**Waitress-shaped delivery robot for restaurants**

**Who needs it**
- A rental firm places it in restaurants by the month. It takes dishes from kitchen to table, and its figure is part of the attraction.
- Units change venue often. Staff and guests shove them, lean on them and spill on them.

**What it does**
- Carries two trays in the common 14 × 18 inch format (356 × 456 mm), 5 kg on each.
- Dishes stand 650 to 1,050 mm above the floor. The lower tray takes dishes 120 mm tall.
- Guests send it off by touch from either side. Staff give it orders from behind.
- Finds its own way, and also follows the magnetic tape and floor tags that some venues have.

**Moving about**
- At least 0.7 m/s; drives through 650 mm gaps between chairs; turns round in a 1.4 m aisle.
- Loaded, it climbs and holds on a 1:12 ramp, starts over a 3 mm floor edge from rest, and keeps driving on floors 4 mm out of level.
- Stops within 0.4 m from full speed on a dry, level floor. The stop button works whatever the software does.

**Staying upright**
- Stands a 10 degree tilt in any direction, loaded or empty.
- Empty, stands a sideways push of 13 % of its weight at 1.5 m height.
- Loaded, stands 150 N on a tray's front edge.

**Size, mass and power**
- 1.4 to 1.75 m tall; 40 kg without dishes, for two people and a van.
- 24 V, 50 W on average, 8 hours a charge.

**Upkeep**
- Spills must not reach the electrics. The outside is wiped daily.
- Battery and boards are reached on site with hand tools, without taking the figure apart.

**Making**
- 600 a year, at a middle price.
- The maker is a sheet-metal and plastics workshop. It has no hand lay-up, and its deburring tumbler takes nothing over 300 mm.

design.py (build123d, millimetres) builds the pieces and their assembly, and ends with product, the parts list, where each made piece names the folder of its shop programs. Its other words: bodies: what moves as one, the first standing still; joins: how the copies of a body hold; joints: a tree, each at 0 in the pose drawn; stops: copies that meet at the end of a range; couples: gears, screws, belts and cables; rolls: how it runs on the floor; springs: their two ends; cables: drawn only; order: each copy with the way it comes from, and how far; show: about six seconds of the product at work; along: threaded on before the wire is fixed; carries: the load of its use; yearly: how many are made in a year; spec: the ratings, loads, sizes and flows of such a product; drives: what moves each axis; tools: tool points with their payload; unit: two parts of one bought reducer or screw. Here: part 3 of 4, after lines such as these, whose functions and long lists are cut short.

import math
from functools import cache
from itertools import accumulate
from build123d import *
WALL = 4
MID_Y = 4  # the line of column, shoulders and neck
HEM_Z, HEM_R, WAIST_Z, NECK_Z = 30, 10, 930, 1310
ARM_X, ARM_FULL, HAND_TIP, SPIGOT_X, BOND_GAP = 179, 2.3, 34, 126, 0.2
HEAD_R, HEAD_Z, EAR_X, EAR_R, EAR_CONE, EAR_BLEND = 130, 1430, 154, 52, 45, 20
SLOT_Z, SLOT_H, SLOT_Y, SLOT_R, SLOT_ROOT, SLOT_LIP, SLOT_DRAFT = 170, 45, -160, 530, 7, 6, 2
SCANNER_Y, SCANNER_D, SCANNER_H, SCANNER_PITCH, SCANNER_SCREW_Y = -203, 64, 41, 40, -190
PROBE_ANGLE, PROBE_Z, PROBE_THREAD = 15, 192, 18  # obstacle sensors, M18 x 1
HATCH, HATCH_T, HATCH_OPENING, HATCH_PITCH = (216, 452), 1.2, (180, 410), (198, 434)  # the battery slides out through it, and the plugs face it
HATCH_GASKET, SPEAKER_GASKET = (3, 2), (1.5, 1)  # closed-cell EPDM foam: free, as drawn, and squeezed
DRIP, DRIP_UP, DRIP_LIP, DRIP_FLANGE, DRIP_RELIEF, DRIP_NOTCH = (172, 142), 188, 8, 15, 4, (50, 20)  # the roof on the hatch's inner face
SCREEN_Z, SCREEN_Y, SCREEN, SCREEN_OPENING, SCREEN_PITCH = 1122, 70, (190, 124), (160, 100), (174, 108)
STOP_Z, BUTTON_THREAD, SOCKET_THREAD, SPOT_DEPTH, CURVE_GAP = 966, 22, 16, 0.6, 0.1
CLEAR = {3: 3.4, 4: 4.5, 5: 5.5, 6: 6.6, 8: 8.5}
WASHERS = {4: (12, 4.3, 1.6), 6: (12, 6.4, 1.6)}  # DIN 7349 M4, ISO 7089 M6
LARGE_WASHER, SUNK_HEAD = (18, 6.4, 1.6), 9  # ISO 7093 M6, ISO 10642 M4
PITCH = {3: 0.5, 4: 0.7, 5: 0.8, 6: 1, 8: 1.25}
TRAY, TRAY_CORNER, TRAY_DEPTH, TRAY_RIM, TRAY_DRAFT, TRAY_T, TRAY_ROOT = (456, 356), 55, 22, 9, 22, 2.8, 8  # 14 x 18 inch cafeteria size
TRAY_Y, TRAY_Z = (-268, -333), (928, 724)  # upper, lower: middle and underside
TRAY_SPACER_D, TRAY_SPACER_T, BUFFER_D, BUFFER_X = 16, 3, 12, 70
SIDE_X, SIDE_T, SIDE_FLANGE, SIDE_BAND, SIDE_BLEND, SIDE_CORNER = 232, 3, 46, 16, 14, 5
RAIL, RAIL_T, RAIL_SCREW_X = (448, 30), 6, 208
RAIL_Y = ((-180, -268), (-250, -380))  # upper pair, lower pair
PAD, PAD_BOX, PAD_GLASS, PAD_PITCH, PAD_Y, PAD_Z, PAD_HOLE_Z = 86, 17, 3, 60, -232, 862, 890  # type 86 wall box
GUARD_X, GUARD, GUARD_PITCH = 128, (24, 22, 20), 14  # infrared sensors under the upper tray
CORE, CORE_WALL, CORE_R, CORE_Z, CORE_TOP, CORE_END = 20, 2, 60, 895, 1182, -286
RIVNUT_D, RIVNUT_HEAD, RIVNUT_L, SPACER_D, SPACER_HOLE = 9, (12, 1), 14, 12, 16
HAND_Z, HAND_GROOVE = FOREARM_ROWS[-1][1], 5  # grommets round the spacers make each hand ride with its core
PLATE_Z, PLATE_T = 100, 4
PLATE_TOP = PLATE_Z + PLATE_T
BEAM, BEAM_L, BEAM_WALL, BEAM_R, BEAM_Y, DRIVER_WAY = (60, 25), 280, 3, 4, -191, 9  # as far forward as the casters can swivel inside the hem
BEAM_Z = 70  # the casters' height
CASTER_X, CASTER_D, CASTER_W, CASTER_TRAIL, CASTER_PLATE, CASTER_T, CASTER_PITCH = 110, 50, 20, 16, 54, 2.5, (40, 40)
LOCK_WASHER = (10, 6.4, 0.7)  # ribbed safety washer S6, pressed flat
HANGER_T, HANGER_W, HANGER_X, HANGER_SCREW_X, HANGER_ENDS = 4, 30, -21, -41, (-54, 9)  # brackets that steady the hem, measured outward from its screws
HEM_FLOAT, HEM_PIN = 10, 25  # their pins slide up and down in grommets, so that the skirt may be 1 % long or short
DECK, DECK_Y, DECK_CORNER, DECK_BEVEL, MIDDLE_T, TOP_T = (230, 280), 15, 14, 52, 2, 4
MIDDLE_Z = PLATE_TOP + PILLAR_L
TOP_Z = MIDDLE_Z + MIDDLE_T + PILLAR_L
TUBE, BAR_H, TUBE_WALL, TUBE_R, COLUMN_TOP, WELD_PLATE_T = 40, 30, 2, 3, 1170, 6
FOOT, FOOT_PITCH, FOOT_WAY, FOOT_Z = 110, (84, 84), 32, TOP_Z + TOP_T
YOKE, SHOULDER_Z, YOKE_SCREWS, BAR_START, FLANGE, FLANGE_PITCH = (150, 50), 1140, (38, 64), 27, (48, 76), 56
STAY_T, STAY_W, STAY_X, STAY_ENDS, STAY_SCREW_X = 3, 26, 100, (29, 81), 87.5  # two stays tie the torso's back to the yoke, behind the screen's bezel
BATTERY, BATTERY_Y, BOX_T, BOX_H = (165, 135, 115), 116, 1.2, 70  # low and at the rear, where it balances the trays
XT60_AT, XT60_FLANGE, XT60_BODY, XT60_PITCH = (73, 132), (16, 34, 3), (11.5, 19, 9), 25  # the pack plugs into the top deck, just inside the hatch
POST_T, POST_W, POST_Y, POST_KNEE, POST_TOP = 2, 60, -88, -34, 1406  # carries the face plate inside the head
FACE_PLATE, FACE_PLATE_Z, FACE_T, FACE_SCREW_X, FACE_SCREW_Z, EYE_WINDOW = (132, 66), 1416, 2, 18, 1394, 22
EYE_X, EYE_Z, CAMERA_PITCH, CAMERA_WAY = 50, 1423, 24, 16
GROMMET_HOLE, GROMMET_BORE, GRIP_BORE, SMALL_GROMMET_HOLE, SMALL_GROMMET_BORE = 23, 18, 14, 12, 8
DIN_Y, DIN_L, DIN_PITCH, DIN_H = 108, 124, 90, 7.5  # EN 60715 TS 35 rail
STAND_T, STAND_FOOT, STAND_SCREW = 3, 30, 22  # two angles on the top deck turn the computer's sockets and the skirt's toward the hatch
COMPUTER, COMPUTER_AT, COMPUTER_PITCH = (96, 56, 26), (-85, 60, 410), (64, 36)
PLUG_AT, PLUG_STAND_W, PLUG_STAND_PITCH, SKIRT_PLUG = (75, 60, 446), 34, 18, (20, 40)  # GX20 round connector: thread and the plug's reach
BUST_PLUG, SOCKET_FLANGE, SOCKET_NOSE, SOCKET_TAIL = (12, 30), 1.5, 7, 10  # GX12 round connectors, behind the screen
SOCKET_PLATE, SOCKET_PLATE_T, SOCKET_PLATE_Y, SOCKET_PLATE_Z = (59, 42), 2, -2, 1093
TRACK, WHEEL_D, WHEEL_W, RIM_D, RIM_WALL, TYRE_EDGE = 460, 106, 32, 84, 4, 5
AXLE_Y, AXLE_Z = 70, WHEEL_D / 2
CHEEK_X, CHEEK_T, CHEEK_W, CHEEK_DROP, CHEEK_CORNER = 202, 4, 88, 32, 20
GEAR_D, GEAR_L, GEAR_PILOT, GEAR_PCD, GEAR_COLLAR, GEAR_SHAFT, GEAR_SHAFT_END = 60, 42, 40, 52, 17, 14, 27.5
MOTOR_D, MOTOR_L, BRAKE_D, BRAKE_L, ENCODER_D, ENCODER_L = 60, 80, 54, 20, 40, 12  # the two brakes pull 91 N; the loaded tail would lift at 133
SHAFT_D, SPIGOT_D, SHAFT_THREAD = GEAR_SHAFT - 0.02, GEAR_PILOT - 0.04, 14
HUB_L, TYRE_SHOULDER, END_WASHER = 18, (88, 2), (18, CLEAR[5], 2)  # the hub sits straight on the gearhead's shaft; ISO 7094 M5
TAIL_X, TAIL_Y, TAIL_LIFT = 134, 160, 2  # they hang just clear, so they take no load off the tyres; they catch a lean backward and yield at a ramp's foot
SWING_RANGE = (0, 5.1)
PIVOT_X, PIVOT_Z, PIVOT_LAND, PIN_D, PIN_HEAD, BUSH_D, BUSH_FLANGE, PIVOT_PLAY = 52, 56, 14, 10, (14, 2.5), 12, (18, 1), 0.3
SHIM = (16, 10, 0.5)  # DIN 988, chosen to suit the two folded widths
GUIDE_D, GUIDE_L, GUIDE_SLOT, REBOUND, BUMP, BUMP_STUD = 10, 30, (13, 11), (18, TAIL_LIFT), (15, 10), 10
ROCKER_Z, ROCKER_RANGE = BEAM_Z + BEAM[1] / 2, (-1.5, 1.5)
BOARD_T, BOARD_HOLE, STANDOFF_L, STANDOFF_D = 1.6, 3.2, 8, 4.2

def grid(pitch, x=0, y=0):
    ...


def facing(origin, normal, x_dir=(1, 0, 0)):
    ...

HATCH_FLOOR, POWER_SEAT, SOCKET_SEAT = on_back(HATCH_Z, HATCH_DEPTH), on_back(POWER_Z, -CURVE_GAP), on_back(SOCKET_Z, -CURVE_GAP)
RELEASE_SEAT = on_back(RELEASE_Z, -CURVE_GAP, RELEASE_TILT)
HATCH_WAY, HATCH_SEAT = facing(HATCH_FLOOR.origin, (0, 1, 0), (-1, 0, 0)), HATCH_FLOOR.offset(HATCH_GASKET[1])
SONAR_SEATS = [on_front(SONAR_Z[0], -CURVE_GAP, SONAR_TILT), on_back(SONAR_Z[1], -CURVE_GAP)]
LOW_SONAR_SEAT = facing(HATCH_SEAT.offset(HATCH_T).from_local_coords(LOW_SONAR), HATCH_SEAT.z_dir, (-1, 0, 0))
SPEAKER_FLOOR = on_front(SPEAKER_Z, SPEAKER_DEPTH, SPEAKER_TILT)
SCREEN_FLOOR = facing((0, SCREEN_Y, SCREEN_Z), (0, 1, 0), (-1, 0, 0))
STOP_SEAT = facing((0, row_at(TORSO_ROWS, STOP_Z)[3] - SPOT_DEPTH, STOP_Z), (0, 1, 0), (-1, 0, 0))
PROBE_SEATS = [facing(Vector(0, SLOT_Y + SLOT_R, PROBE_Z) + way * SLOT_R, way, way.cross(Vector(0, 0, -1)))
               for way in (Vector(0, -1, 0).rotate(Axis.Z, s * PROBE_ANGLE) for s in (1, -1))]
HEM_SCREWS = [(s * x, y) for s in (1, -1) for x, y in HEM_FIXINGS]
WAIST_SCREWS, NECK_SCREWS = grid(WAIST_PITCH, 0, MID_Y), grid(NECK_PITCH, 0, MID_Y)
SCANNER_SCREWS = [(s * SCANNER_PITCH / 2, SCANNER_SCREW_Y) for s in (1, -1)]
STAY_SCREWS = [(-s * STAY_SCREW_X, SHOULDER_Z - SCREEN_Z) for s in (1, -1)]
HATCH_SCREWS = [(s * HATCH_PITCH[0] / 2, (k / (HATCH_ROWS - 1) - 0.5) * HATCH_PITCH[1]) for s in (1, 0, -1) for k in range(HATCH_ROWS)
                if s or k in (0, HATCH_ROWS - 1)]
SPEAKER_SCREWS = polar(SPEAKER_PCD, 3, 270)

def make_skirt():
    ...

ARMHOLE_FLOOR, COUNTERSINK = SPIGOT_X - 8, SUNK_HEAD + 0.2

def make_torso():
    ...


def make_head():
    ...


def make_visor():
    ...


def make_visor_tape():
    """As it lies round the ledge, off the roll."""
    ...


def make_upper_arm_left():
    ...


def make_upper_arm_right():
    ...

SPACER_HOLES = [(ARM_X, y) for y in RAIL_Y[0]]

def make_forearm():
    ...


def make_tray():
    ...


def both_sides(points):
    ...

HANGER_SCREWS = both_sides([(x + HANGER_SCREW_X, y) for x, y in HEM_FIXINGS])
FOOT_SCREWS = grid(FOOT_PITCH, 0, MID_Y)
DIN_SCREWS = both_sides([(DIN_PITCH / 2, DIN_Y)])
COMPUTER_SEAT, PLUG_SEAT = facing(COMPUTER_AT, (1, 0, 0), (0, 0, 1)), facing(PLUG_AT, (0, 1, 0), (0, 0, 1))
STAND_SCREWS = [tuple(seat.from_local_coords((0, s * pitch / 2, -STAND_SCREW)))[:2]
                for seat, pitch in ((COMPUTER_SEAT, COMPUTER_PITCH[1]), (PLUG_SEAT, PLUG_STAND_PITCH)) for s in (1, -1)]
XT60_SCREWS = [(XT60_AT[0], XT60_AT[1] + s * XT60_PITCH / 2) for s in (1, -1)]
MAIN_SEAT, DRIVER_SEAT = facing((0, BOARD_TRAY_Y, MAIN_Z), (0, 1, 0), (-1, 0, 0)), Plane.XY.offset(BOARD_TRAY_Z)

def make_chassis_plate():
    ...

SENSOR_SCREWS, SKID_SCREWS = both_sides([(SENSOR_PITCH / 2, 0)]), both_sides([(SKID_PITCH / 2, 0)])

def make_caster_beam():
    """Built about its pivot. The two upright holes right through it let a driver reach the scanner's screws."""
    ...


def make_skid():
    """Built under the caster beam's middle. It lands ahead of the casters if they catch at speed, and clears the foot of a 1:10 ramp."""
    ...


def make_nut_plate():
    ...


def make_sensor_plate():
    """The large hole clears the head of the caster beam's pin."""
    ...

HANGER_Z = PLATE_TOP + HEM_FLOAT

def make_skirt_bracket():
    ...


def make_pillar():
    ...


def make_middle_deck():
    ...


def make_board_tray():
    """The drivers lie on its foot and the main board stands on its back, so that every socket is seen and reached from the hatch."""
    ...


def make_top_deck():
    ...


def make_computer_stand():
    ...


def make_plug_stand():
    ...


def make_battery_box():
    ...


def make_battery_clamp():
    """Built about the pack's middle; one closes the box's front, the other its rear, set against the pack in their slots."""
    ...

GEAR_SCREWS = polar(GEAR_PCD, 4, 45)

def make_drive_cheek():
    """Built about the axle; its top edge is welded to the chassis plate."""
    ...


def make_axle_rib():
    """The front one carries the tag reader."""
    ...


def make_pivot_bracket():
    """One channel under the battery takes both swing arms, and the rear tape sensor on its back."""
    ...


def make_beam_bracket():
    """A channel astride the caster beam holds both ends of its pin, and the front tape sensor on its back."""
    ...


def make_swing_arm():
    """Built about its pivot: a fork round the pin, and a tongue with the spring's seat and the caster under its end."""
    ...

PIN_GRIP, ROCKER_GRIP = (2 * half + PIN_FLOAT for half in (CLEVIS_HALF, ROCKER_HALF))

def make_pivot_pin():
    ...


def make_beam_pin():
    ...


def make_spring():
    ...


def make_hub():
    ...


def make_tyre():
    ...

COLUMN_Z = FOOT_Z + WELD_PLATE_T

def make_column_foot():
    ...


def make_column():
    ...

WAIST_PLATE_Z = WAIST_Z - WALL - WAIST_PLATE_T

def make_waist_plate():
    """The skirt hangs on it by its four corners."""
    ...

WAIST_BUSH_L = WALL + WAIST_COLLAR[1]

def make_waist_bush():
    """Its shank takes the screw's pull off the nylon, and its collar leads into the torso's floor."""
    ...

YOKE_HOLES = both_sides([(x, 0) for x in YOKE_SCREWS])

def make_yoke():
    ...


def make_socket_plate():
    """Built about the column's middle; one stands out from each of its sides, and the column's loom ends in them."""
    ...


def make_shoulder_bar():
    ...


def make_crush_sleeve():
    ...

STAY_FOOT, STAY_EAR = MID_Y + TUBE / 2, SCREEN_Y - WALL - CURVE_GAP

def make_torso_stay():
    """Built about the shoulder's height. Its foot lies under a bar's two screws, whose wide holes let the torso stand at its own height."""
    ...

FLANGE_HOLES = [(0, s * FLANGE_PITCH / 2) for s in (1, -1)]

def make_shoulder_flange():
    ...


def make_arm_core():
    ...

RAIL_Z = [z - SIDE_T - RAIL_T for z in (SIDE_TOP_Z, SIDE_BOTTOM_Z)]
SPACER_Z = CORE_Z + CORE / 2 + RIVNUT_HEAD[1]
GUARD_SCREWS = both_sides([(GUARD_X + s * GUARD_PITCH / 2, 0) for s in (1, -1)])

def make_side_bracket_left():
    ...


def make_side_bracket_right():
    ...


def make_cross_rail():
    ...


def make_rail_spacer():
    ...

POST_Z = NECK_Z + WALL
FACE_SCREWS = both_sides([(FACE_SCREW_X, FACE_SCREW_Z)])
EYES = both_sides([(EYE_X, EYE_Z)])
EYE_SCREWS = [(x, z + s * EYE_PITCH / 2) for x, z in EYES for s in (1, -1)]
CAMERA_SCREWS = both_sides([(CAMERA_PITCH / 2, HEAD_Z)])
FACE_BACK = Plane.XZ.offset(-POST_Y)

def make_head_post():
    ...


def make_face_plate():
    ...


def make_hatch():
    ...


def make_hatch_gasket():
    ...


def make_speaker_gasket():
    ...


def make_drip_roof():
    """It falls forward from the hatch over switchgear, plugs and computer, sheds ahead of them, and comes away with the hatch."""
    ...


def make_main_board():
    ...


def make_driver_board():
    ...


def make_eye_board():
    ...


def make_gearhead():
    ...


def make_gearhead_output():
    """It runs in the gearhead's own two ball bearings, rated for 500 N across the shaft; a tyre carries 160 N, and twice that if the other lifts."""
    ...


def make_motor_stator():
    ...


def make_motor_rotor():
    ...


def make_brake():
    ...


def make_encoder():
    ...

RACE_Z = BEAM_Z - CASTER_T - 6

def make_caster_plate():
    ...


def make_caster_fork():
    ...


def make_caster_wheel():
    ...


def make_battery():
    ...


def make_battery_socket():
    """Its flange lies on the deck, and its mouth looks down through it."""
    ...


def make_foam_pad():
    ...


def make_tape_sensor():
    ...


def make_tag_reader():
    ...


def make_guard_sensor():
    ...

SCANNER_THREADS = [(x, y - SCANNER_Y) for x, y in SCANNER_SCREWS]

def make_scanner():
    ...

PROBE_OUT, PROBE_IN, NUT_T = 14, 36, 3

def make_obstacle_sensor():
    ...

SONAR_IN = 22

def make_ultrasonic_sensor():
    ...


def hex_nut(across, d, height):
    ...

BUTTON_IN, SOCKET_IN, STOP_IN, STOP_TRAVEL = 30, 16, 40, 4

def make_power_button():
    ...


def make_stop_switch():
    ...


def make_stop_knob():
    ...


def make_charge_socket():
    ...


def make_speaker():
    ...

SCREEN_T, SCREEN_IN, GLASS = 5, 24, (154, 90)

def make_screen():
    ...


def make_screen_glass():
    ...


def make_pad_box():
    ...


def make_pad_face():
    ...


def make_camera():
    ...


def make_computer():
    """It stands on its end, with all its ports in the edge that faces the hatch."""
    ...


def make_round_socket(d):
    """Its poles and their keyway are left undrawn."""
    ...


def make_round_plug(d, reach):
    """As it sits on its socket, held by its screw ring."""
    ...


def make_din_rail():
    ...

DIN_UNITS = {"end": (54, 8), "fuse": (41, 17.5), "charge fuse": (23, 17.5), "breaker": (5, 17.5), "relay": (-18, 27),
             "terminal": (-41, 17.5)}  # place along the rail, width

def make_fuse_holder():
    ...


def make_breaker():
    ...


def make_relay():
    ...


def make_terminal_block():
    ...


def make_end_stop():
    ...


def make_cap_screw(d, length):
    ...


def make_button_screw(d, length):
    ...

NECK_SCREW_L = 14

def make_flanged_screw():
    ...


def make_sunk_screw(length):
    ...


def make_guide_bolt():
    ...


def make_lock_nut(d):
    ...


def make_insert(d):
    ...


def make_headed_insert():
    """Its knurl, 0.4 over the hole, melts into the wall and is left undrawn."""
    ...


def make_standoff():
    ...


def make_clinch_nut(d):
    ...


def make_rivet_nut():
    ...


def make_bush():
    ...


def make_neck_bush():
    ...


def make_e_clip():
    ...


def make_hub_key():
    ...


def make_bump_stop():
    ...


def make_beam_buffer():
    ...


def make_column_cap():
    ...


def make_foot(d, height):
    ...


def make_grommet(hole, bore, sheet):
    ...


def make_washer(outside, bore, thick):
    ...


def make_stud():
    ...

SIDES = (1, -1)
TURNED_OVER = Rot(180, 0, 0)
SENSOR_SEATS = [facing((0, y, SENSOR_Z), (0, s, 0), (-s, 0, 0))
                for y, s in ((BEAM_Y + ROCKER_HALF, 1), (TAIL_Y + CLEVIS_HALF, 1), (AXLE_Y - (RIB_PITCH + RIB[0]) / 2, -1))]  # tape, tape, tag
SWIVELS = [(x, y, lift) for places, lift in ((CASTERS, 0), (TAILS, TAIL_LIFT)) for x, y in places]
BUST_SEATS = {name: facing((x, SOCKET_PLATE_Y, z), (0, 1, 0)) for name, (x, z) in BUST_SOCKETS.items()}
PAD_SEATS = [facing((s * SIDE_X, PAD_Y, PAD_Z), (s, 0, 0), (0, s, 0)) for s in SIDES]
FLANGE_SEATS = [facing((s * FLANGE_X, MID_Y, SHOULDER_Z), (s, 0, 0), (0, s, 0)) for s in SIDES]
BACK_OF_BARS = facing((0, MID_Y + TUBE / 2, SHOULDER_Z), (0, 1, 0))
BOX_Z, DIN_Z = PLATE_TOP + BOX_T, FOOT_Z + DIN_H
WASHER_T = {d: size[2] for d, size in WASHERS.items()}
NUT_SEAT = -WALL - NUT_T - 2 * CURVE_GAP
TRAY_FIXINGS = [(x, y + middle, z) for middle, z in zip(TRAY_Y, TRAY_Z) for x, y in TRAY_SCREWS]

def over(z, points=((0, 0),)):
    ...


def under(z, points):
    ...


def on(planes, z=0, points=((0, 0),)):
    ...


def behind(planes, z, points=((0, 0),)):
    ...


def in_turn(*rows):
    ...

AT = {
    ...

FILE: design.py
    "Battery socket screw": over(FOOT_Z + XT60_FLANGE[2], XT60_SCREWS),
    "DIN rail screw": over(FOOT_Z + 1, DIN_SCREWS),
    "End stop": over(DIN_Z, both_sides([(DIN_UNITS["end"][0], DIN_Y)])),
    "Computer screw": behind([COMPUTER_SEAT], -STAND_T, grid(COMPUTER_PITCH)),
    "Stand screw": over(FOOT_Z + STAND_T, STAND_SCREWS),
    "Socket plate": [facing((0, SOCKET_PLATE_Y - SOCKET_PLATE_T / 2, SOCKET_PLATE_Z), (0, -s, 0), (s, 0, 0)).location for s in SIDES],
    **dict.fromkeys(("Bust socket", "Bust plug"), on(BUST_SEATS.values())),
    "Bust socket nut": on(BUST_SEATS.values(), -SOCKET_PLATE_T - NUT_T),
    "Foot screw": over(COLUMN_Z, FOOT_SCREWS),
    "Foot nut": under(TOP_Z, FOOT_SCREWS),
    "Skirt bracket": [Pos(x, y) * Rot(0, 0, 0 if x > 0 else 180) for x, y in HEM_SCREWS],
    "Bracket nut": in_turn(over(HEM_Z + WALL + HANGER_T, HEM_SCREWS), over(HANGER_Z + HANGER_T, HANGER_SCREWS)),
    "Hem washer": under(HEM_Z, HEM_SCREWS),
    "Hem screw": under(HEM_Z - LARGE_WASHER[2], HEM_SCREWS),
    "Hem grommet": over(PLATE_Z, HANGER_SCREWS),
    "Hem pin": under(HANGER_Z, HANGER_SCREWS),
    "Skirt screw": under(HANGER_Z - HEM_PIN, HANGER_SCREWS),
    "Scanner screw": under(SLOT_Z - WALL, SCANNER_SCREWS),
    "Obstacle sensor": on(PROBE_SEATS),
    "Obstacle sensor nut": on(PROBE_SEATS) + on(PROBE_SEATS, NUT_SEAT),
    "Ultrasonic sensor": on([*SONAR_SEATS, LOW_SONAR_SEAT]),
    "Ultrasonic sensor nut": on(SONAR_SEATS, NUT_SEAT) + on([LOW_SONAR_SEAT], -HATCH_T - NUT_T),
    "Button nut": on([POWER_SEAT], NUT_SEAT) + on([STOP_SEAT], NUT_SEAT + SPOT_DEPTH) + on([RELEASE_SEAT], NUT_SEAT),
    "Speaker insert": on([SPEAKER_FLOOR], 0, SPEAKER_SCREWS),
    "Speaker screw": on([SPEAKER_FLOOR], SPEAKER_GASKET[1] + 2, SPEAKER_SCREWS),
    "Hatch insert": on([HATCH_FLOOR], 0, HATCH_SCREWS),
    "Hatch screw": on([HATCH_SEAT], HATCH_T, HATCH_SCREWS),
    "Waist bush": over(WAIST_Z - WALL, WAIST_SCREWS),
    "Waist screw": over(WAIST_Z - WALL + WAIST_BUSH_L, WAIST_SCREWS),
    "Torso stay": [Pos(0, 0, SHOULDER_Z) * Rot(0, turn, 0) for turn in (0, 180)],
    "Stay nut": behind([SCREEN_FLOOR], STAY_EAR - STAY_T - SCREEN_Y, STAY_SCREWS),
    "Stay screw": on([SCREEN_FLOOR], (SUNK_HEAD - COUNTERSINK) / 2, STAY_SCREWS),
    "Screen insert": on([SCREEN_FLOOR], 0, grid(SCREEN_PITCH)),
    "Screen screw": on([SCREEN_FLOOR], SCREEN_T, grid(SCREEN_PITCH)),
    "Post nut": over(POST_Z + POST_T, NECK_SCREWS) + behind([FACE_BACK], -POST_T, FACE_SCREWS),
    "Neck screw": under(NECK_Z - WALL, NECK_SCREWS),
    "Face screw": on([FACE_BACK], FACE_T, FACE_SCREWS),
    "Eye standoff": behind([FACE_BACK], FACE_T, EYE_SCREWS),
    "Eye board": on([FACE_BACK], FACE_T - STANDOFF_L - BOARD_T, EYES),
    "Eye screw": behind([FACE_BACK], FACE_T - STANDOFF_L - BOARD_T, EYE_SCREWS),
    "Camera screw": behind([FACE_BACK], 0, CAMERA_SCREWS),
    "Shoulder bar": [Pos(0, MID_Y, SHOULDER_Z) * Rot(0, 0, turn) for turn in (0, 180)],
    "Shoulder flange": on(FLANGE_SEATS),
    "Shoulder screw": behind(FLANGE_SEATS, 0, FLANGE_HOLES),
    "Shoulder rivet nut": behind(FLANGE_SEATS, WELD_PLATE_T + RIVNUT_HEAD[1], FLANGE_HOLES),
    "Crush sleeve": on([BACK_OF_BARS], -TUBE, YOKE_HOLES),
    "Yoke washer": on([BACK_OF_BARS], STAY_T, YOKE_HOLES),
    "Yoke screw": on([BACK_OF_BARS], STAY_T + WASHER_T[6], YOKE_HOLES),
    "Arm core": over(0, both_sides([(ARM_X, 0)])),
    "Forearm": over(0, [(0, 0), (-2 * ARM_X, 0)]),
    "Hand rivet nut": over(CORE_Z + CORE / 2, both_sides(SPACER_HOLES)),
    "Hand grommet": over(HAND_Z - HAND_GROOVE, both_sides(SPACER_HOLES)),
    "Rail spacer": over(SPACER_Z, both_sides(SPACER_HOLES)),
    "Hand screw": over(RAIL_Z[0] + RAIL_T, both_sides(SPACER_HOLES)),
    "Cross rail": [Pos(0, y, z) for z, rails in zip(RAIL_Z, RAIL_Y) for y in rails],
    "Rail screw": [Pos(s * RAIL_SCREW_X, y, z + RAIL_T + SIDE_T) for z, rails in zip(RAIL_Z, RAIL_Y) for y in rails for s in SIDES],
    "Guard sensor": under(RAIL_Z[0], both_sides([(GUARD_X, RAIL_Y[0][1])])),
    "Guard screw": over(RAIL_Z[0] + RAIL_T, [(x, RAIL_Y[0][1]) for x, _ in GUARD_SCREWS]),
    "Pad box": on(PAD_SEATS),
    "Pad face": on(PAD_SEATS, PAD_BOX),
    "Pad screw": behind(PAD_SEATS, -SIDE_T, both_sides([(PAD_PITCH / 2, 0)])),
    "Pad grommet": on(PAD_SEATS, -SIDE_T, [(0, PAD_HOLE_Z - PAD_Z)]),
    "Tray nut": [Pos(x, y, z - TRAY_SPACER_T - SIDE_T) * TURNED_OVER for x, y, z in sorted(TRAY_FIXINGS, key=lambda p: p[0] < 0)],
    "Tray spacer": [Pos(x, y, z - TRAY_SPACER_T) for x, y, z in TRAY_FIXINGS],
    "Tray buffer": [Pos(s * BUFFER_X, y, z + RAIL_T) * TURNED_OVER for z, rails in zip(RAIL_Z, RAIL_Y) for y in rails for s in SIDES],
    "Tray screw": [Pos(x, y, z + TRAY_T) for x, y, z in TRAY_FIXINGS],
    "Tray": [Pos(0, y, z) for y, z in zip(TRAY_Y, TRAY_Z)],
}
AT.update(dict.fromkeys(("Gearhead output", "Motor stator", "Motor rotor", "Brake", "Encoder", "Hub key", "Hub"), AT["Gearhead"]))
AT.update({"Caster fork": AT["Caster plate"],
           "Pivot clip": [at * Pos(0, 0, grip) for name, grip in (("Pivot pin", PIN_GRIP), ("Beam pin", ROCKER_GRIP)) for at in AT[name]]})


def each(name, piece):
    return [at * piece for at in AT[name]]


if __name__ == "__main__":
    assembly = Compound(children=[
        Pos(0, 0, PLATE_Z) * make_chassis_plate(),  # Chassis plate-1
        Location() * make_skirt(),  # Skirt-1
        Location() * make_torso(),  # Torso-1
        Location() * make_head(),  # Head-1
        Location() * make_visor(),  # Visor-1
        Location() * make_visor_tape(),  # Visor tape-1
        Location() * make_upper_arm_left(),  # Upper arm left-1
        Location() * make_upper_arm_right(),  # Upper arm right-1
        Location() * make_side_bracket_left(),  # Side bracket left-1
        Location() * make_side_bracket_right(),  # Side bracket right-1
        Pos(0, BEAM_Y, ROCKER_Z) * make_caster_beam(),  # Caster beam-1
        Pos(0, BEAM_Y, PLATE_Z) * make_beam_bracket(),  # Beam bracket-1
        Pos(0, TAIL_Y, PLATE_Z) * make_pivot_bracket(),  # Pivot bracket-1
        Pos(0, BATTERY_Y, PLATE_TOP) * make_battery_box(),  # Battery box-1
        Pos(0, BATTERY_Y, BOX_Z) * make_battery(),  # Battery-1
        Pos(0, 0, MIDDLE_Z) * make_middle_deck(),  # Middle deck-1
        Location() * make_board_tray(),  # Board tray-1
        MAIN_SEAT.offset(STANDOFF_L).location * make_main_board(),  # Main board-1
        Pos(0, 0, TOP_Z) * make_top_deck(),  # Top deck-1
        Pos(*XT60_AT, FOOT_Z) * make_battery_socket(),  # Battery socket-1
        Pos(0, BEAM_Y, BEAM_Z) * make_skid(),  # Skid-1
        Pos(0, DIN_Y, FOOT_Z) * make_din_rail(),  # DIN rail-1
        Pos(DIN_UNITS["fuse"][0], DIN_Y, DIN_Z) * make_fuse_holder(),  # Fuse holder-1
        Pos(DIN_UNITS["charge fuse"][0], DIN_Y, DIN_Z) * make_fuse_holder(),  # Charge fuse holder-1
        Pos(DIN_UNITS["breaker"][0], DIN_Y, DIN_Z) * make_breaker(),  # Breaker-1
        Pos(DIN_UNITS["relay"][0], DIN_Y, DIN_Z) * make_relay(),  # Drive relay-1
        Pos(DIN_UNITS["terminal"][0], DIN_Y, DIN_Z) * make_terminal_block(),  # Terminal block-1
        COMPUTER_SEAT.location * make_computer(),  # Computer-1
        COMPUTER_SEAT.location * make_computer_stand(),  # Computer stand-1
        PLUG_SEAT.location * make_plug_stand(),  # Plug stand-1
        PLUG_SEAT.location * make_round_socket(SKIRT_PLUG[0]),  # Skirt socket-1
        PLUG_SEAT.offset(-STAND_T - NUT_T).location * hex_nut(23, SKIRT_PLUG[0], NUT_T),  # Skirt socket nut-1
        PLUG_SEAT.location * make_round_plug(*SKIRT_PLUG),  # Skirt plug-1
        Pos(0, MID_Y, FOOT_Z) * make_column_foot(),  # Column foot-1
        Pos(0, MID_Y, COLUMN_Z) * make_column(),  # Column-1
        Pos(0, MID_Y, WAIST_PLATE_Z) * make_waist_plate(),  # Waist plate-1
        Pos(0, MID_Y, COLUMN_Z) * TURNED_OVER * make_grommet(GROMMET_HOLE, GROMMET_BORE, WELD_PLATE_T),  # Foot grommet-1
        Pos(0, MID_Y, COLUMN_TOP) * make_column_cap(),  # Column cap-1
        Pos(0, MID_Y - TUBE / 2, SHOULDER_Z) * Rot(90, 0, 0) * make_yoke(),  # Yoke-1
        Pos(0, SCANNER_Y, SLOT_Z) * make_scanner(),  # Laser scanner-1
        SPEAKER_FLOOR.offset(SPEAKER_GASKET[1]).location * make_speaker(),  # Speaker-1
        SPEAKER_FLOOR.location * make_speaker_gasket(),  # Speaker gasket-1
        HATCH_SEAT.location * make_hatch(),  # Hatch-1
        HATCH_SEAT.offset(-HATCH_GASKET[0]).location * make_hatch_gasket(),  # Hatch gasket-1
        facing(HATCH_SEAT.from_local_coords((0, DRIP_UP)), HATCH_SEAT.y_dir).location * make_drip_roof(),  # Drip roof-1
        POWER_SEAT.location * make_power_button(),  # Power button-1
        RELEASE_SEAT.location * make_power_button(),  # Release button-1
        SOCKET_SEAT.location * make_charge_socket(),  # Charge socket-1
        SOCKET_SEAT.offset(NUT_SEAT).location * hex_nut(19, SOCKET_THREAD, NUT_T),  # Socket nut-1
        STOP_SEAT.location * make_stop_switch(),  # Stop switch-1
        STOP_SEAT.location * make_stop_knob(),  # Stop knob-1
        SCREEN_FLOOR.location * make_screen(),  # Screen-1
        SCREEN_FLOOR.location * make_screen_glass(),  # Screen glass-1
        Location() * make_head_post(),  # Head post-1
        Pos(0, MID_Y, POST_Z) * make_neck_bush(),  # Neck bush-1
        FACE_BACK.location * make_face_plate(),  # Face plate-1
        FACE_BACK.location * Pos(0, HEAD_Z, FACE_T) * make_camera(),  # Camera-1
        *each("Forearm", make_forearm()),  # Forearm
        *each("Tray", make_tray()),  # Tray
        *each("Gearhead", make_gearhead()),  # Gearhead
        *each("Gearhead output", make_gearhead_output()),  # Gearhead output
        *each("Motor stator", make_motor_stator()),  # Motor stator
        *each("Motor rotor", make_motor_rotor()),  # Motor rotor
        *each("Brake", make_brake()),  # Brake
        *each("Encoder", make_encoder()),  # Encoder
        *each("Gear screw", make_button_screw(5, 12)),  # Gear screw
        *each("Hub key", make_hub_key()),  # Hub key
        *each("Hub", make_hub()),  # Hub
        *each("Tyre", make_tyre()),  # Tyre
        *each("End washer", make_washer(*END_WASHER)),  # End washer
        *each("End screw", make_button_screw(5, 12)),  # End screw
        *each("Pivot bush", make_bush()),  # Pivot bush
        *each("Drive cheek", make_drive_cheek()),  # Drive cheek
        *each("Axle rib", make_axle_rib()),  # Axle rib
        *each("Swing arm", make_swing_arm()),  # Swing arm
        *each("Pivot shim", make_washer(*SHIM)),  # Pivot shim
        *each("Pivot pin", make_pivot_pin()),  # Pivot pin
        *each("Beam pin", make_beam_pin()),  # Beam pin
        *each("Beam buffer", make_beam_buffer()),  # Beam buffer
        *each("Pivot clip", make_e_clip()),  # Pivot clip
        *each("Spring", make_spring()),  # Spring
        *each("Guide bolt", make_guide_bolt()),  # Guide bolt
        *each("Guide nut", make_lock_nut(8)),  # Guide nut
        *each("Rebound buffer", make_washer(REBOUND[0], GUIDE_D - 0.3, REBOUND[1])),  # Rebound buffer
        *each("Bump stop", make_bump_stop()),  # Bump stop
        *each("Bump stop nut", make_lock_nut(4)),  # Bump stop nut
        *each("Nut plate", make_nut_plate()),  # Nut plate
        *each("Caster plate", make_caster_plate()),  # Caster plate
        *each("Caster fork", make_caster_fork()),  # Caster fork
        *each("Caster wheel", make_caster_wheel()),  # Caster wheel
        *each("Caster screw", make_button_screw(6, 12)),  # Caster screw
        *each("Skid lock washer", make_washer(*LOCK_WASHER)),  # Skid lock washer
        *each("Skid screw", make_button_screw(6, 12)),  # Skid screw
        *each("Sensor plate", make_sensor_plate()),  # Sensor plate
        *each("Tape sensor", make_tape_sensor()),  # Tape sensor
        *each("Tag reader", make_tag_reader()),  # Tag reader
        *each("Sensor screw", make_button_screw(4, 8)),  # Sensor screw
        *each("Sensor plate screw", make_button_screw(3, 6)),  # Sensor plate screw
        *each("Battery clamp", make_battery_clamp()),  # Battery clamp
        *each("Foam pad", make_foam_pad()),  # Foam pad
        *each("Clamp washer", make_washer(*WASHERS[4])),  # Clamp washer
        *each("Clamp screw", make_button_screw(4, 8)),  # Clamp screw
        *each("Pillar", make_pillar()),  # Pillar
        *each("Pillar screw", make_cap_screw(6, 16)),  # Pillar screw
        *each("Pillar stud", make_stud()),  # Pillar stud
        *each("Lead grip", make_grommet(GROMMET_HOLE, GRIP_BORE, PLATE_T)),  # Lead grip
        *each("Plate grommet", make_grommet(GROMMET_HOLE, GROMMET_BORE, PLATE_T)),  # Plate grommet
        *each("Top grommet", make_grommet(GROMMET_HOLE, GROMMET_BORE, TOP_T)),  # Top grommet
        *each("Deck grommet", make_grommet(GROMMET_HOLE, GROMMET_BORE, MIDDLE_T)),  # Deck grommet
        *each("Deck nut", make_clinch_nut(4)),  # Deck nut
        *each("Deck screw", make_button_screw(4, 8)),  # Deck screw
        *each("Board standoff", make_standoff()),  # Board standoff
        *each("Driver board", make_driver_board()),  # Driver board
        *each("Board screw", make_button_screw(3, 6)),  # Board screw
        *each("Battery socket screw", make_button_screw(3, 8)),  # Battery socket screw
        *each("DIN rail screw", make_button_screw(4, 6)),  # DIN rail screw
        *each("End stop", make_end_stop()),  # End stop
        *each("Computer screw", make_button_screw(4, 8)),  # Computer screw
        *each("Stand screw", make_button_screw(4, 8)),  # Stand screw
        *each("Socket plate", make_socket_plate()),  # Socket plate
        *each("Bust socket", make_round_socket(BUST_PLUG[0])),  # Bust socket
        *each("Bust socket nut", hex_nut(14, BUST_PLUG[0], NUT_T)),  # Bust socket nut
        *each("Bust plug", make_round_plug(*BUST_PLUG)),  # Bust plug
        *each("Foot screw", make_cap_screw(6, 20)),  # Foot screw
        *each("Foot nut", make_lock_nut(6)),  # Foot nut
        *each("Skirt bracket", make_skirt_bracket()),  # Skirt bracket
        *each("Bracket nut", make_clinch_nut(6)),  # Bracket nut
        *each("Hem washer", make_washer(*LARGE_WASHER)),  # Hem washer
        *each("Hem screw", make_button_screw(6, 14)),  # Hem screw
        *each("Hem grommet", make_grommet(SPACER_HOLE, SPACER_D, PLATE_T)),  # Hem grommet
        *each("Hem pin", make_washer(SPACER_D, CLEAR[6], HEM_PIN)),  # Hem pin
        *each("Skirt screw", make_button_screw(6, 35)),  # Skirt screw
        *each("Scanner screw", make_button_screw(3, 8)),  # Scanner screw
        *each("Obstacle sensor", make_obstacle_sensor()),  # Obstacle sensor
        *each("Obstacle sensor nut", hex_nut(24, PROBE_THREAD, NUT_T)),  # Obstacle sensor nut
        *each("Ultrasonic sensor", make_ultrasonic_sensor()),  # Ultrasonic sensor
        *each("Ultrasonic sensor nut", hex_nut(24, PROBE_THREAD, NUT_T)),  # Ultrasonic sensor nut
        *each("Button nut", hex_nut(26, BUTTON_THREAD, NUT_T)),  # Button nut
        *each("Speaker insert", make_insert(3)),  # Speaker insert
        *each("Speaker screw", make_button_screw(3, 8)),  # Speaker screw
        *each("Hatch insert", make_headed_insert()),  # Hatch insert
        *each("Hatch screw", make_button_screw(4, 8)),  # Hatch screw
        *each("Waist bush", make_waist_bush()),  # Waist bush
        *each("Waist screw", make_cap_screw(5, 16)),  # Waist screw
        *each("Torso stay", make_torso_stay()),  # Torso stay
        *each("Stay nut", make_clinch_nut(4)),  # Stay nut
        *each("Stay screw", make_sunk_screw(10)),  # Stay screw
        *each("Screen insert", make_insert(4)),  # Screen insert
        *each("Screen screw", make_button_screw(4, 10)),  # Screen screw
        *each("Post nut", make_clinch_nut(4)),  # Post nut
        *each("Neck screw", make_flanged_screw()),  # Neck screw
        *each("Face screw", make_button_screw(4, 6)),  # Face screw
        *each("Eye standoff", make_standoff()),  # Eye standoff
        *each("Eye board", make_eye_board()),  # Eye board
        *each("Eye screw", make_button_screw(3, 6)),  # Eye screw
        *each("Camera screw", make_button_screw(3, 6)),  # Camera screw
        *each("Shoulder bar", make_shoulder_bar()),  # Shoulder bar
        *each("Shoulder flange", make_shoulder_flange()),  # Shoulder flange
        *each("Shoulder screw", make_cap_screw(6, 20)),  # Shoulder screw
        *each("Shoulder rivet nut", make_rivet_nut()),  # Shoulder rivet nut
        *each("Crush sleeve", make_crush_sleeve()),  # Crush sleeve
        *each("Yoke washer", make_washer(*WASHERS[6])),  # Yoke washer
        *each("Yoke screw", make_cap_screw(6, 55)),  # Yoke screw
        *each("Arm core", make_arm_core()),  # Arm core
        *each("Hand rivet nut", make_rivet_nut()),  # Hand rivet nut
        *each("Hand grommet", make_grommet(SPACER_HOLE, SPACER_D, HAND_GROOVE)),  # Hand grommet
        *each("Rail spacer", make_rail_spacer()),  # Rail spacer
        *each("Hand screw", make_button_screw(6, 30)),  # Hand screw
        *each("Cross rail", make_cross_rail()),  # Cross rail
        *each("Rail screw", make_button_screw(5, 8)),  # Rail screw
        *each("Guard sensor", make_guard_sensor()),  # Guard sensor
        *each("Guard screw", make_button_screw(4, 12)),  # Guard screw
        *each("Pad box", make_pad_box()),  # Pad box
        *each("Pad face", make_pad_face()),  # Pad face
        *each("Pad screw", make_button_screw(4, 8)),  # Pad screw
        *each("Pad grommet", make_grommet(SMALL_GROMMET_HOLE, SMALL_GROMMET_BORE, SIDE_T)),  # Pad grommet
        *each("Tray nut", make_clinch_nut(4)),  # Tray nut
        *each("Tray spacer", make_washer(TRAY_SPACER_D, CLEAR[4], TRAY_SPACER_T)),  # Tray spacer
        *each("Tray buffer", make_foot(BUFFER_D, SIDE_T + TRAY_SPACER_T)),  # Tray buffer
        *each("Tray screw", make_button_screw(4, 12)),  # Tray screw
    ])


# ---------------------------------------------------------------- the product
def every(*names):
    return [f"{name}-{n + 1}" for name in names for n in range(len(AT.get(name, "1")))]


def share(k, parts, *names):
    """The k-th of equal shares of each piece's copies: one side's, or one caster's."""
    return [copy for name in names for n, copy in enumerate(every(name)) if n * parts // len(AT[name]) == k]

def made(material, finish, *names):
    return {name: {"folder": name.lower().replace(" ", "_"), "material": material, "finish": finish} for name in names}


def standard(size, *names, **words):
    return {name: {"bought": size, **words} for name in names}


def unit(name, finish, material, grams, threads=None, **words):
    return {"bought": name, "finish": finish, "material": material, "grams": grams, **({"threads": threads} if threads else {}), **words}


def tapped(points, d, depth):
    return [{"male": False, "d": d, "pitch": PITCH[d], "from": [x, y, 0], "to": [x, y, depth]} for x, y in points]


def thread(male, d, pitch, start, end):
    return [{"male": male, "d": d, "pitch": pitch, "from": [0, 0, start], "to": [0, 0, end]}]


def connector(name, d, poles, grams):
    """A keyed round panel socket, its nut and its plug."""
    return {f"{name} socket": unit(f"GX{d} panel socket, {poles}", "chrome", "zinc", grams[0],
                                   thread(True, d, 1, 0, -SOCKET_NOSE) + thread(True, d, 1, SOCKET_FLANGE, SOCKET_NOSE)),
            f"{name} socket nut": unit(f"panel nut M{d} x 1", "chrome", "brass", grams[1], thread(False, d, 1, 0, NUT_T)),
            f"{name} plug": unit(f"GX{d} cable plug, {poles}", "chrome", "zinc", grams[2], thread(False, d, 1, SOCKET_FLANGE + 1, SOCKET_NOSE))}


STEEL, ALUMINIUM = "mild steel S235", "aluminium 6061-T6"
GEARMOTOR = "planetary gearbox 20:1 with DC motor 24 V 40 W, 0.12 N m spring brake and encoder"
CASTER, SCREEN_UNIT = "swivel castor 50 mm, 40 kg", "7 inch touch screen 12 V 4 W"
PAD_UNIT, STOP_UNIT = "lit touch exit pad, type 86, 12 V 0.5 W, dry contact", "emergency stop switch 22 mm, 2 NC, 24 V 3 A"
PIECES = {
    **made("PA6", "white paint", "Skirt", "Torso", "Head", "Upper arm left", "Upper arm right", "Forearm"),
    **made("acrylic", "#141618 plastic", "Visor"),
    **made("ABS", "#cfcbc2 plastic", "Tray"),
    **made("aluminium 5052-H32", "aluminium", "Side bracket left", "Side bracket right", "Middle deck", "Board tray", "Sensor plate", "Skid",
           "Computer stand", "Plug stand"),
    **made(STEEL, "dark grey paint", "Chassis plate", "Caster beam", "Top deck", "Column", "Column foot", "Yoke", "Shoulder bar", "Shoulder flange",
           "Crush sleeve", "Arm core", "Waist plate", "Drive cheek", "Axle rib", "Pivot bracket", "Beam bracket", "Socket plate"),
    **made(STEEL, "zinc steel", "Swing arm", "Skirt bracket", "Head post", "Nut plate", "Battery clamp", "Torso stay"),
    **made("steel DC01", "zinc steel", "Battery box"),
    **made("steel DC01", "white paint", "Hatch", "Drip roof"),
    **made("foam", "black rubber", "Hatch gasket", "Speaker gasket"),
    **made("aluminium 5052-H32", "black paint", "Face plate"),
    **made(ALUMINIUM, "aluminium", "Hub", "Pillar", "Rail spacer", "Cross rail", "Waist bush"),
    **made("steel C45", "zinc steel", "Pivot pin", "Beam pin"),
    **made("spring steel", "zinc steel", "Spring"),
    **made("rubber NBR", "black rubber", "Tyre"),
    **made("FR4", "green plastic", "Main board", "Driver board", "Eye board"),
    "Gearhead": unit(GEARMOTOR, "blackened steel", "steel", 380, tapped(GEAR_SCREWS, 5, -10)),
    "Gearhead output": unit(GEARMOTOR, "steel", "steel", 200, thread(False, 5, PITCH[5], GEAR_SHAFT_END, GEAR_SHAFT_END - SHAFT_THREAD)),
    "Motor stator": unit(GEARMOTOR, "black paint", "steel", 620),
    "Motor rotor": unit(GEARMOTOR, "copper", "steel", 250),
    "Brake": unit(GEARMOTOR, "zinc steel", "steel", 220),
    "Encoder": unit(GEARMOTOR, "black plastic", "plastic", 25),
    "Caster plate": unit(CASTER, "zinc steel", "steel", 90),
    "Caster fork": unit(CASTER, "zinc steel", "steel", 75),
    "Caster wheel": unit(CASTER, "grey rubber", "polyurethane", 45),
    "Battery": unit("lithium iron phosphate pack 24 V 20 Ah with protection board, thermistor, grip and XT60 lead", "blue plastic", "plastic", 5000),
    "Battery socket": unit("XT60 panel socket, 30 A", "yellow plastic", "PA6", 8),
    "Foam pad": unit("foam rubber pad 90 x 18 x 3, self-adhesive", "black rubber", "foam", 1),
    "Visor tape": unit("double-sided acrylic foam tape, 1.1 thick", "black rubber", "foam", 3),
    "Tape sensor": unit("magnetic tape sensor 12 V 0.6 W, RS-485", "black plastic", "plastic", 110, tapped(SENSOR_SCREWS, 4, 8)),
    "Tag reader": unit("RFID floor tag reader 12 V 1 W, RS-485", "black plastic", "plastic", 100, tapped(SENSOR_SCREWS, 4, 8)),
    "Laser scanner": unit("laser scanner 5 V 2 W", "black plastic", "plastic", 160, tapped(SCANNER_THREADS, 3, 7)),
    "Obstacle sensor": unit("laser obstacle sensor M18, 12 V 0.3 W, NPN", "light grey plastic", "plastic", 35,
                            thread(True, PROBE_THREAD, 1, PROBE_OUT, 1 - PROBE_IN)),
    "Ultrasonic sensor": unit("ultrasonic obstacle sensor M18, 60 degree cone, foreground suppression, 12 V 0.3 W, NPN, IP67 with panel seal",
                              "black plastic", "plastic", 20, thread(True, PROBE_THREAD, 1, 0, 1 - SONAR_IN)),
    **dict.fromkeys(("Obstacle sensor nut", "Ultrasonic sensor nut"),
                    unit("panel nut M18 x 1", "light grey plastic", "PA6", 1, thread(False, PROBE_THREAD, 1, 0, NUT_T))),
    "Guard sensor": unit("infrared obstacle sensor 12 V 0.2 W, NPN", "black plastic", "plastic", 15, tapped(both_sides([(GUARD_PITCH / 2, 0)]), 4, 8)),
    "Camera": unit("USB camera module 5 V 1 W", "black plastic", "plastic", 25, tapped(both_sides([(CAMERA_PITCH / 2, 0)]), 3, 7)),
    "Computer": unit("fanless navigation computer 12 V 6 W with 2.4 GHz radio", "black paint", "aluminium", 260, tapped(grid(COMPUTER_PITCH), 4, 8)),
    **connector("Skirt", SKIRT_PLUG[0], "6 poles, 10 A, female on the live side", (16, 4, 30)),
    **connector("Bust", BUST_PLUG[0], "2 to 7 poles, 3 A", (5, 1, 10)),
    "Screen": unit(SCREEN_UNIT, "light grey plastic", "plastic", 380),
    "Screen glass": unit(SCREEN_UNIT, "#10141c plastic", "glass", 70),
    "Pad box": unit(PAD_UNIT, "white plastic", "plastic", 70, tapped(both_sides([(PAD_PITCH / 2, 0)]), 4, 8)),
    "Pad face": unit(PAD_UNIT, "#1a1e28 plastic", "acrylic", 25),
    "Speaker": unit("waterproof loudspeaker 8 ohm 2 W with polyester cone and grille, IP65", "black plastic", "plastic", 60),
    "Power button": unit("latching power switch 22 mm, 24 V 5 A", "chrome", "stainless steel", 30, thread(True, BUTTON_THREAD, 1, 0, -16)),
    "Release button": unit("momentary push button 22 mm, 24 V 5 A", "chrome", "stainless steel", 30, thread(True, BUTTON_THREAD, 1, 0, -16)),
    "Stop switch": unit(STOP_UNIT, "yellow plastic", "plastic", 30, thread(True, BUTTON_THREAD, 1, 0, -16)),
    "Stop knob": unit(STOP_UNIT, "red plastic", "plastic", 10),
    "Button nut": unit("panel nut M22 x 1", "chrome", "brass", 5, thread(False, BUTTON_THREAD, 1, 0, NUT_T)),
    "Charge socket": unit("GX16 panel socket, 3 female poles, 7 A", "chrome", "zinc", 14, thread(True, SOCKET_THREAD, 1, 0, -11)),
    "Socket nut": unit("panel nut M16 x 1", "chrome", "brass", 3, thread(False, SOCKET_THREAD, 1, 0, NUT_T)),
    "DIN rail": unit("top-hat rail TS 35, 124 long", "zinc steel", "steel", 42),
    "Fuse holder": unit("rail fuse holder with 10 x 38 fuse 15 A", "light grey plastic", "plastic", 60),
    "Charge fuse holder": unit("rail fuse holder with 10 x 38 fuse 6 A", "light grey plastic", "plastic", 60),
    "Breaker": unit("DC circuit breaker 13 A", "white plastic", "plastic", 105),
    "Drive relay": unit("rail relay 16 A, 80 A inrush, coil 24 V 1 W", "light grey plastic", "plastic", 90),
    "Terminal block": unit("rail terminal block, 6 ways, 32 A", "blue plastic", "plastic", 45),
    "End stop": unit("snap-on end stop for TS 35", "grey plastic", "PA6", 8),
    "Hub key": unit("parallel key DIN 6885 A 5 x 5 x 14", "steel", "steel", 2.5),
    "End washer": unit("extra large washer ISO 7094 M5", "zinc steel", "steel", 3.6),
    "Clamp washer": unit("thick washer DIN 7349 M4", "zinc steel", "steel", 1.2),
    "Skid lock washer": unit("ribbed lock washer S6, 6.4 x 10 x 0.7", "zinc steel", "steel", 0.3),
    "Hem washer": unit("large washer ISO 7093 M6", "zinc steel", "steel", 2.8),
    "Hem pin": unit("round spacer 6.6 x 12 x 25", "aluminium", "aluminium", 5.3),
    "Hem grommet": unit("grommet 12 x 16 x 4", "black rubber", "rubber", 1.3),
    "Hand grommet": unit("grommet 12 x 16 x 5", "white rubber", "rubber", 1.4),
    "Neck bush": unit("flanged polymer plain bush 28 x 30 x 10", "dark grey plastic", "plastic", 1.7),
    "Neck screw": unit("flanged button screw ISO 7380-2 M4 x 14", "stainless steel", "stainless steel", 1.9, thread(True, 4, PITCH[4], 0, -NECK_SCREW_L)),
    "Pivot bush": unit("flanged polymer plain bush 10 x 12 x 5", "dark grey plastic", "plastic", 0.5),
    "Pivot shim": unit("shim washer DIN 988 10 x 16 x 0.5", "steel", "steel", 0.5),
    "Bump stop": unit("rubber buffer 15 x 10 with M4 x 10 stud", "black rubber", "rubber", 4.5, thread(True, 4, 0.7, 0, BUMP_STUD)),
    "Guide bolt": unit("shoulder screw ISO 7379 10 x 30, M8", "blackened steel", "steel", 33, thread(True, 8, 1.25, -GUIDE_L, -GUIDE_L - 13)),
    "Rebound buffer": unit("rubber washer 10 x 18 x 2", "black rubber", "rubber", 0.4),
    "Beam buffer": unit("push-in rubber buffer 16 x 2 for a 6 hole", "black rubber", "rubber", 0.6),
    "Tray spacer": unit("nylon spacer 4.5 x 16 x 3", "black plastic", "PA6", 0.6),
    "Lead grip": unit("strain relief bushing for a 23 hole", "black plastic", "PA6", 3),
    **dict.fromkeys(("Plate grommet", "Top grommet"), unit("grommet 18 x 23 x 4", "black rubber", "rubber", 2.5)),
    "Foot grommet": unit("grommet 18 x 23 x 6", "black rubber", "rubber", 3),
    "Column cap": unit("ribbed insert for 40 x 40 x 2 tube, with cable hole", "black plastic", "HDPE", 8),
    "Deck grommet": unit("grommet 18 x 23 x 2", "black rubber", "rubber", 2),
    "Pad grommet": unit("grommet 8 x 12 x 3", "black rubber", "rubber", 1),
    **dict.fromkeys(("Shoulder rivet nut", "Hand rivet nut"), unit("blind rivet nut M6", "zinc steel", "steel", 4.5, thread(False, 6, 1, -5, -RIVNUT_L))),
    **standard("DIN6799 8", "Pivot clip"),
    **standard("ISO10511 M4", "Bump stop nut"),
    **standard("ISO7040 M6", "Foot nut"),
    **standard("ISO7040 M8", "Guide nut"),
    **standard("ISO7089 M6", "Yoke washer"),
    **standard("FOOT 12x6", "Tray buffer"),
    **standard("ROD M6x22", "Pillar stud"),
    **standard("STANDOFF M3x8", "Board standoff", "Eye standoff"),
    **standard("CLINCH M4", "Tray nut", "Deck nut", "Post nut", "Stay nut"),
    **standard("CLINCH M6", "Bracket nut"),
    **standard("INSERT M3x4", "Speaker insert"),
    **standard("INSERT M4x4", "Screen insert"),
    "Hatch insert": unit("knurled heat-set insert M4 with head 8 x 2", "brass", "brass", 0.9, thread(False, 4, PITCH[4], HATCH_GASKET[1], -WALL)),
    # every screw that has no lock nut has a locking patch on its thread
    **standard("ISO10642 M4x10", "Stay screw"),
    **standard("ISO4762 M5x16", "Waist screw"),
    **standard("ISO4762 M6x16", "Pillar screw"),
    **standard("ISO4762 M6x20", "Foot screw", "Shoulder screw"),
    **standard("ISO4762 M6x55", "Yoke screw"),
    **standard("ISO7380 M3x6", "Sensor plate screw", "Board screw", "Eye screw", "Camera screw", finish="stainless steel"),
    **standard("ISO7380 M3x8", "Scanner screw", "Speaker screw", "Battery socket screw", finish="stainless steel"),
    **standard("ISO7380 M4x6", "DIN rail screw", "Face screw", finish="stainless steel"),
    **standard("ISO7380 M4x8", "Deck screw", "Sensor screw", "Clamp screw", "Pad screw", "Computer screw", "Stand screw", "Hatch screw",
               finish="stainless steel"),
    **standard("ISO7380 M4x10", "Screen screw", finish="stainless steel"),
    **standard("ISO7380 M4x12", "Guard screw", "Tray screw", finish="stainless steel"),
    **standard("ISO7380 M5x8", "Rail screw", finish="stainless steel"),
    **standard("ISO7380 M5x12", "Gear screw", "End screw", finish="stainless steel"),
    **standard("ISO7380 M6x12", "Caster screw", "Skid screw", finish="stainless steel"),
    **standard("ISO7380 M6x14", "Hem screw", finish="stainless steel"),
    **standard("ISO7380 M6x30", "Hand screw", finish="stainless steel"),
    **standard("ISO7380 M6x35", "Skirt screw", finish="stainless steel"),
}

HANDS = ("left", "right")
CORNERS = ("front left", "front right", "rear left", "rear right")
ON_WHEEL = ("Gearhead output", "Hub key", "Hub", "Tyre", "End washer", "End screw")
ON_PIVOT, ON_CASTER = ("Pivot bush", "Pivot shim"), ("Nut plate", "Caster plate", "Caster screw")
BODIES = {"frame": ["Chassis plate-1"], "stop knob": ["Stop knob-1"],
          "front axle": every("Caster beam", "Beam buffer", "Skid", "Skid lock washer", "Skid screw") + share(2, 3, *ON_PIVOT) + share(0, 2, *ON_CASTER)}
JOINTS = [{"name": "front suspension", "type": "hinge", "on": "frame", "moves": "front axle", "at": [0, BEAM_Y, ROCKER_Z], "axis": [0, 1, 0],
           "range": list(ROCKER_RANGE)}]
for k, (s, hand) in enumerate(zip(SIDES, HANDS)):
    BODIES.update({f"{hand} swing arm": share(k, 2, "Swing arm") + share(k, 3, *ON_PIVOT) + share(k + 2, 4, *ON_CASTER),
                   f"{hand} wheel": share(k, 2, *ON_WHEEL), f"{hand} rotor": share(k, 2, "Motor rotor")})
    JOINTS += [{"name": f"{hand} suspension", "type": "hinge", "on": "frame", "moves": f"{hand} swing arm", "at": [s * PIVOT_X, TAIL_Y, PIVOT_Z],
                "axis": [0, -s, 0], "range": list(SWING_RANGE)},
               {"name": f"{hand} wheel", "type": "hinge", "on": "frame", "moves": f"{hand} wheel", "at": [s * TRACK / 2, AXLE_Y, AXLE_Z], "axis": [1, 0, 0]},
               {"name": f"{hand} rotor", "type": "hinge", "on": "frame", "moves": f"{hand} rotor",
                "at": [s * (CHEEK_X - GEAR_L - MOTOR_L / 2), AXLE_Y, AXLE_Z], "axis": [1, 0, 0]}]
for k, ((x, y, lift), corner, carrier) in enumerate(zip(SWIVELS, CORNERS, ("front axle", "front axle", "left swing arm", "right swing arm"))):
    BODIES.update({f"{corner} fork": share(k, 4, "Caster fork"), f"{corner} roller": share(k, 4, "Caster wheel")})
    JOINTS += [{"name": f"{corner} swivel", "type": "hinge", "on": carrier, "moves": f"{corner} fork", "at": [x, y, lift + RACE_Z], "axis": [0, 0, 1]},
               {"name": f"{corner} roller", "type": "hinge", "on": f"{corner} fork", "moves": f"{corner} roller",
                "at": [x, y + CASTER_TRAIL, lift + CASTER_D / 2], "axis": [1, 0, 0]}]
JOINTS.append({"name": "stop", "type": "slide", "on": "frame", "moves": "stop knob", "at": list(STOP_SEAT.origin), "axis": [0, -1, 0],
               "range": [0, STOP_TRAVEL],
               "holds_by": ["Stop switch-1", "Stop knob-1"]})


def joined(how, name, *hosts):
    """Each copy of a piece to its host; several hosts share the copies evenly."""
    return [[copy, hosts[n * len(hosts) // len(every(name))], how] for n, copy in enumerate(every(name))]


UPPER_ARMS, SIDE_BRACKETS = ([f"{name} {hand}-1" for hand in HANDS] for name in ("Upper arm", "Side bracket"))
RAIL_UNITS = ("Fuse holder", "Charge fuse holder", "Breaker", "Drive relay", "Terminal block", "End stop")
JOINS = [
    # MAG fillet welds, made before the powder coat; the sleeves' ends are dressed flush
    *joined("weld", "Beam bracket", "Chassis plate-1"), *joined("weld", "Column foot", "Column-1"), *joined("weld", "Yoke", "Column-1"),
    *joined("weld", "Waist plate", "Column-1"), *joined("weld", "Shoulder flange", *every("Shoulder bar")),
    *joined("weld", "Crush sleeve", *every("Shoulder bar")), *joined("weld", "Socket plate", "Column-1"), *joined("weld", "Pivot bracket", "Chassis plate-1"),
    # stitch welds, with a mandrel through both cheeks' seats
    *joined("weld", "Axle rib", "Chassis plate-1"), *joined("weld", "Drive cheek", "Chassis plate-1"),
    *([cheek, rib, "weld"] for cheek in every("Drive cheek") for rib in every("Axle rib")),
    # spot welds through seam sealer, before the powder coat
    *joined("weld", "Drip roof", "Hatch-1"),
    # hot-gas weld round the elbow's half lap
    *joined("weld", "Forearm", *UPPER_ARMS),
    # gap-filling polyurethane adhesive on primed faces; contact adhesive under the tyres
    *([arm, "Torso-1", "glue"] for arm in UPPER_ARMS), *joined("glue", "Tyre", *every("Hub")),
    # adhesive tape and self-adhesive backs; the visor peels off to reach the eye boards and the camera
    *joined("glue", "Visor tape", "Head-1"), *joined("glue", "Visor", "Visor tape-1"),
    *joined("glue", "Foam pad", *every("Battery clamp"), "Battery box-1", "Battery box-1"),
    *joined("glue", "Tray buffer", *every("Cross rail")), *joined("glue", "Hatch gasket", "Skirt-1"), *joined("glue", "Speaker gasket", "Skirt-1"),
    *joined("press", "Pivot bush", *every("Swing arm", "Caster beam")), *joined("press", "Neck bush", "Head-1"), *joined("press", "Column cap", "Column-1"),
    # self-clinching: the sheet flows into an undercut
    *joined("press", "Board standoff", "Board tray-1"), *joined("press", "Eye standoff", "Face plate-1"), *joined("press", "Tray nut", *SIDE_BRACKETS),
    *joined("press", "Deck nut", "Middle deck-1"), *joined("press", "Post nut", "Head post-1"), *joined("press", "Bracket nut", *every("Skirt bracket")),
    *joined("press", "Stay nut", *every("Torso stay")),
    # knurled inserts, melted in
    *joined("press", "Speaker insert", "Skirt-1"), *joined("press", "Hatch insert", "Skirt-1"), *joined("press", "Screen insert", "Torso-1"),
    # rivet nuts, upset behind the tube's wall and drawn before setting
    *joined("crimp", "Shoulder rivet nut", *every("Arm core")), *joined("crimp", "Hand rivet nut", *every("Arm core")),
    *joined("snap", "Lead grip", "Chassis plate-1"), *([copy, "DIN rail-1", "snap"] for copy in every(*RAIL_UNITS)),
]

# ---------------------------------------------------------------- order of assembly
ABOVE, BELOW, FRONT, REAR = Vector(0, 0, 1), Vector(0, 0, -1), Vector(0, -1, 0), Vector(0, 1, 0)


def put(copies, way=None, travel=40):
    copies = every(copies) if isinstance(copies, str) else copies
    return {"put": copies, **({"from": [round(v, 4) for v in way], "travel": travel} if way else {})}


def group(name, *steps):
    return {"group": name, "steps": list(steps)}


def drive_steps(k):
    hand, out = HANDS[k], Vector(SIDES[k], 0, 0)

    def mine(*names):
        return share(k, 2, *names)

    return [group(f"{hand} gearmotor", put(mine("Gearhead", "Gearhead output", "Motor stator", "Motor rotor", "Brake", "Encoder")),
                  put(mine("Hub key"), ABOVE, 10)),
            {"put": [f"@{hand} gearmotor"], "path": [[-SIDES[k] * 30, 0, 0], [0, 0, -90]]}, put(mine("Gear screw"), out, 30),
            group(f"{hand} wheel rim", put(mine("Hub")), put(mine("Tyre"), out, 45)),
            put([f"@{hand} wheel rim"], out, 25), put(mine("End washer"), out, 20), put(mine("End screw"), out, 30)]


def bush_steps(k):
    return [put([copy], way, 10) for name in ON_PIVOT for copy, way in zip(share(k, 3, name), (REAR, FRONT))]


def front_axle_steps():
    casters = [step for k, s in enumerate(SIDES)
               for step in (put(share(k, 4, "Nut plate"), Vector(s, 0, 0), 65), put(share(k, 4, "Caster plate", "Caster fork", "Caster wheel"), BELOW, 60),
                            put(share(k, 4, "Caster screw"), BELOW, 15))]
    return [group("front axle", put("Caster beam"), *bush_steps(2), put("Beam buffer", ABOVE, 10), *casters),
            put(["@front axle"], BELOW, 40), put("Beam pin", REAR, 85), put(share(2, 3, "Pivot clip"), BELOW, 20),
            put("Skid", BELOW, 10), put("Skid lock washer", BELOW, 10), put("Skid screw", BELOW, 15)]


def tail_steps(k):
    hand = HANDS[k]

    def mine(*names):
        return share(k, 2, *names)

    def caster(*names):
        return share(k + 2, 4, *names)

    return [group(f"{hand} tail", put(mine("Swing arm")), *bush_steps(k),
                  put(caster("Nut plate"), ABOVE, 10), put(caster("Caster plate", "Caster fork", "Caster wheel"), BELOW, 60),
                  put(caster("Caster screw"), BELOW, 15)),
            put(mine("Spring"), BELOW, 60), put([f"@{hand} tail"], BELOW, 80), put(mine("Pivot pin"), REAR, 95), put(share(k, 3, "Pivot clip"), BELOW, 20),
            group(f"{hand} guide", put(mine("Guide bolt")), put(mine("Rebound buffer"), ABOVE, 50)), put([f"@{hand} guide"], BELOW, 100)]


def clamp_steps(k, way):
    return [group(f"clamp {k + 1}", put(share(k, 2, "Battery clamp")), put(share(k, 4, "Foam pad"), BELOW, 10)), put([f"@clamp {k + 1}"], way, 60),
            put(share(k, 2, "Clamp washer"), ABOVE, 10), put(share(k, 2, "Clamp screw"), ABOVE, 15)]


def bracket_steps(k):
    return [group(f"bracket {k + 1}", put(share(k, 4, "Skirt bracket")), put(share(k, 4, "Bracket nut"), ABOVE, 10)),
            {"put": [f"@bracket {k + 1}"], "path": [[-math.copysign(40, HEM_SCREWS[k][0]), 0, 0], [0, 0, -90]]}]


def floor_sensor_steps(k, sensor):
    way = SENSOR_SEATS[k].z_dir
    return [group(f"floor sensor {k + 1}", put(share(k, 3, "Sensor plate")), put([sensor], way, 10), put(share(k, 3, "Sensor screw"), -way, 12)),
            {"put": [f"@floor sensor {k + 1}"], "path": [list(way * 5), [0, 0, -80]]}, put(share(k, 3, "Sensor plate screw"), way, 12)]
